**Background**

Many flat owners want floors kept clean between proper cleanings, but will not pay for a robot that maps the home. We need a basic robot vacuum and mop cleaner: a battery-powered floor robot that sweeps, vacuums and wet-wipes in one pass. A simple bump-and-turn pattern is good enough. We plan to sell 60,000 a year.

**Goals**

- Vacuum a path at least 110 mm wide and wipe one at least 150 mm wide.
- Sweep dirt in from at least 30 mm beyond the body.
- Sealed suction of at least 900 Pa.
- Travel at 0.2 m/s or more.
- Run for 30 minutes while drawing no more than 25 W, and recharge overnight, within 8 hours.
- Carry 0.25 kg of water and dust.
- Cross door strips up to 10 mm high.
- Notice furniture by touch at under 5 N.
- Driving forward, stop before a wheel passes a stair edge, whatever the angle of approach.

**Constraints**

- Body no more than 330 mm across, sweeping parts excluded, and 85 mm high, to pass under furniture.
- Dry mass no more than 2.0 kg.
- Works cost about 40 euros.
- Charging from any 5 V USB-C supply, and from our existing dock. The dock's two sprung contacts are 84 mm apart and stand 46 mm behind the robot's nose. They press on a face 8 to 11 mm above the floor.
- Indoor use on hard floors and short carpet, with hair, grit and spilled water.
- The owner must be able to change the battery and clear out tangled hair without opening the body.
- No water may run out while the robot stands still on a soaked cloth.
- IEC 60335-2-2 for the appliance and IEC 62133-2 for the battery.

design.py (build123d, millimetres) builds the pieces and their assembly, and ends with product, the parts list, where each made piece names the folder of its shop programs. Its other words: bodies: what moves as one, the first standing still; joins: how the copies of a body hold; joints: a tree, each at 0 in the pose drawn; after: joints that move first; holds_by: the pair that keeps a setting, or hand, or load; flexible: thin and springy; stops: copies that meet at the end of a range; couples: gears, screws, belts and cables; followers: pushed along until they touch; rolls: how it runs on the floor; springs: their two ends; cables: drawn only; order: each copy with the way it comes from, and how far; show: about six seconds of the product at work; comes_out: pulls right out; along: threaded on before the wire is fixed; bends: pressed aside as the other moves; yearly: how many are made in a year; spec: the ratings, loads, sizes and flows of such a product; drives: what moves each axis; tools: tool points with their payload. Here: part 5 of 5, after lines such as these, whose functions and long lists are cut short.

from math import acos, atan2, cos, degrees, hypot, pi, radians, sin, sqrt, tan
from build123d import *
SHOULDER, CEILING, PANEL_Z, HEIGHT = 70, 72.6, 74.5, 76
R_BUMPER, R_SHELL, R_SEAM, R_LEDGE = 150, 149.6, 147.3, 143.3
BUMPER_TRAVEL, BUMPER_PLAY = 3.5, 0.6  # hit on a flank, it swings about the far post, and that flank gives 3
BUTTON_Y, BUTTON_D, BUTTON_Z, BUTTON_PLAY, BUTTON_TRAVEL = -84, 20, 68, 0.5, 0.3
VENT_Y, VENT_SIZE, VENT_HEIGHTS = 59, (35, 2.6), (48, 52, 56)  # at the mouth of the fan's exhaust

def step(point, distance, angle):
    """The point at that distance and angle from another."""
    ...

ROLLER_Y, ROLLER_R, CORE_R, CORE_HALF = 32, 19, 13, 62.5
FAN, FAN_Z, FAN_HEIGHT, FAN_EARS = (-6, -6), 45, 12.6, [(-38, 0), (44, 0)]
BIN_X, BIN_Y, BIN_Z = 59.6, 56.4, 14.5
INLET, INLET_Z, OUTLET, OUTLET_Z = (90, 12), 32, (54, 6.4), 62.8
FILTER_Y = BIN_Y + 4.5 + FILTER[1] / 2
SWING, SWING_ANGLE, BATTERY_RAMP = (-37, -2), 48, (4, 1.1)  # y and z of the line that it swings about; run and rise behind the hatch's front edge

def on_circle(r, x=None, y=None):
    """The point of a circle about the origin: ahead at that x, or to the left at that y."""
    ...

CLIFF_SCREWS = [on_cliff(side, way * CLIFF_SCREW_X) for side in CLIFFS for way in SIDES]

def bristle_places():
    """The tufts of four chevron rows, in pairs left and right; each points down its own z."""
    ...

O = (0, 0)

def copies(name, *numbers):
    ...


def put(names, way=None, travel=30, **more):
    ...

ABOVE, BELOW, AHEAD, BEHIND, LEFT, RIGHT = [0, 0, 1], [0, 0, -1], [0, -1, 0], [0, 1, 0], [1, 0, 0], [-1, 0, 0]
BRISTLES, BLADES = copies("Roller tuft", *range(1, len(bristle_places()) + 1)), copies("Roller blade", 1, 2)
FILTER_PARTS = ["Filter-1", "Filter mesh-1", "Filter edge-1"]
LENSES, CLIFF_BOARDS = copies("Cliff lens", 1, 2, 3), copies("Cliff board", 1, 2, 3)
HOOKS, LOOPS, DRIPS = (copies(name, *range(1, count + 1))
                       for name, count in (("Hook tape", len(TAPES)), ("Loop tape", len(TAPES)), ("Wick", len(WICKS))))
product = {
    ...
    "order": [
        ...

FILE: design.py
        {"group": "roller", "steps": [put("Roller core-1"), put(BLADES[0], BELOW), put(BLADES[1], ABOVE),
                                      *[put(BRISTLES[2 * n:2 * n + 2], [round(-v, 4) for v in Plane(place).z_dir], 10)
                                        for n, place in enumerate(bristle_places()[::2])],
                                      put("Drive cap-1", LEFT), put("Idler cap-1", RIGHT), put("Idler block-1", RIGHT)]},
        {"group": "guard", "steps": [put("Guard-1"), put("Scraper-1", BELOW)]},

        {"group": "bin lid", "steps": [put("Bin lid-1"), put("Latch spring-1", ABOVE), put("Latch-1", ABOVE),
                                       put("Latch washer-1", BELOW), put("Latch screw-1", BELOW),
                                       put("Lid seal-1", BELOW), put(FILTER_PARTS, BELOW)]},
        {"group": "cartridge", "steps": [put("Tank-1"), put(DRIPS, ABOVE, 40), put("Pull eyelet-1", BELOW),
                                         put("Bin-1", ABOVE, 40), put("Bin magnet-1", ABOVE, 50),
                                         put("Inlet flap-1", path=[[0, 5, 0], [0, 0, 45]]), put("@bin lid", ABOVE), put(["Fill plug-1", "Vent valve-1"], AHEAD, 10),
                                         *[put([hook, loop], BELOW) for hook, loop in zip(HOOKS, LOOPS)],
                                         put("Mop pad-1", BELOW), put("Mop pile-1", BELOW)]},

        put("Chassis-1"), put(copies("Charging pad", 1, 2), BELOW), put(LENSES, BELOW),
        put("Bin sensor-1", ABOVE, 70), put(CLIFF_BOARDS, ABOVE, 60),
        put(copies("Small board screw", *range(3, 3 + len(CLIFF_SCREWS))), ABOVE, 60), put("@caster", BELOW, 50), put("Caster clip-1", RIGHT, 12),
        put("@bumper", ABOVE, 70), put("Bumper strip-1", BELOW), put(copies("Rim screw", 1, 2), BELOW),
        put("@left gearbox", ABOVE, 70), put("@right gearbox", ABOVE, 70), put(copies("Brush case screw", 1, 2, 3, 4), ABOVE, 60),
        put("@belt drive", ABOVE, 75), put(copies("Belt case screw", 1, 2), ABOVE, 60),
        put("@left arm", ABOVE, 80), put("@right arm", ABOVE, 80), put("@left housing", ABOVE, 70), put("@right housing", ABOVE, 70),
        put(copies("Housing screw", *range(1, 7)), ABOVE, 60), put(copies("Wheel spring", 1, 2), ABOVE),
        put(copies("Light barrier", 1, 2), ABOVE, 60), put(copies("Barrier screw", 1, 2), ABOVE, 60),
        put(copies("Paddle", 1, 2), path=[[0, 0, 9], [0, 4, 0], [0, 0, 50]]),
        put(copies("Washer", 1, 2), ABOVE, 60), put(copies("Paddle screw", 1, 2), ABOVE, 60), put(copies("Paddle spring", 1, 2), ABOVE, 60),
        put("Bumper spring-1", ABOVE, 50), put("Spring screw-1", ABOVE, 50), put("@bumper board", ABOVE, 40),
        put("Battery pad-1", ABOVE, 70),
        put("Battery guide-1", ABOVE, 60), put(copies("Guide screw", 1, 2), ABOVE, 50), put("Duct gasket-1", path=[[0, -4, 0], [0, 0, 30]]),
        put("@fan", ABOVE, 50), put(copies("Washer", 3, 4), ABOVE),
        put(copies("Fan screw", 1, 2), ABOVE, 40),
        put("Power board-1", ABOVE, 60), put(copies("Small board screw", 1, 2), ABOVE, 60), put("@main board", ABOVE),
        put(copies("Board screw", 1, 2, 3, 4), ABOVE),
        put("Gasket-1", BEHIND, 100), put("@cartridge", BEHIND, 100),
        put("Button-1", ABOVE), put("@top shell", ABOVE, 70), put(copies("Shell screw", 1, 2, 3, 4) + copies("Nose screw", 1, 2), BELOW),
        put("Top panel-1", ABOVE),
        put(["Left rim-1", "Right rim-1"], BELOW), put(copies("Rim screw", 3, 4), BELOW),
        put("@roller", path=[[-5.2, 0, 0], [0, 0, -45]]), put("@guard", BELOW), put(copies("Guard screw", 1, 2), BELOW),
        put(copies("Felt washer", 1, 2), BELOW), put("@left brush", BELOW), put("@right brush", BELOW),
        put(copies("Brush screw", 1, 2), BELOW),
        # The battery goes into the closed robot, and comes out the same way
        put("Battery-1", [0, *step(O, 1, -SWING_ANGLE)], 60, turn={"at": [0, *SWING], "axis": RIGHT, "angle": SWING_ANGLE}),
        put(["Battery socket-1", "Battery plug-1"], BELOW), put("Hatch-1", BELOW),
    ],
    "show": [
        {"move": {"button": BUTTON_TRAVEL}, "seconds": 0.3},
        {"move": {"button": 0}, "seconds": 0.2},
        {"move": {"roll": 400, "left brush": -1080, "right brush": 1080, "roller": 2160, "fan": 7200}, "seconds": 2.5, "steady": True},
        {"move": {"bumper": BUMPER_TRAVEL}, "seconds": 0.3},
        {"move": {"roll": 200, "bumper": 0, "caster swivel": 180, "left brush": -1800, "right brush": 1800, "roller": 3600, "fan": 12000},
         "seconds": 1.4, "steady": True},
        {"move": {"roll": 380, "caster swivel": 360, "left brush": -2520, "right brush": 2520, "roller": 5040, "fan": 16800},
         "seconds": 1.4, "steady": True},
    ],
    "spec": {"size": [None, None, HEIGHT], "grams": 1800,
             "volts": 11.1, "watts": 25, "run_hours": 0.5,
             "flows": [  # from the roller to the bin's flap; from behind the filter through the fan to the shell's slots
                 {"of": "air", "bar": 0.01, "in": [0, ROLLER_Y + ROLLER_R, INLET_Z], "out": [0, BIN_Y + 0.5, INLET_Z], "bore": 3},
                 {"of": "air", "bar": 0.01, "in": [FAN[0], FILTER_Y, OUTLET_Z],
                  "out": [-on_circle(R_SEAM + 1, y=VENT_Y)[0], VENT_Y, VENT_HEIGHTS[1]], "bore": 2}]},
}
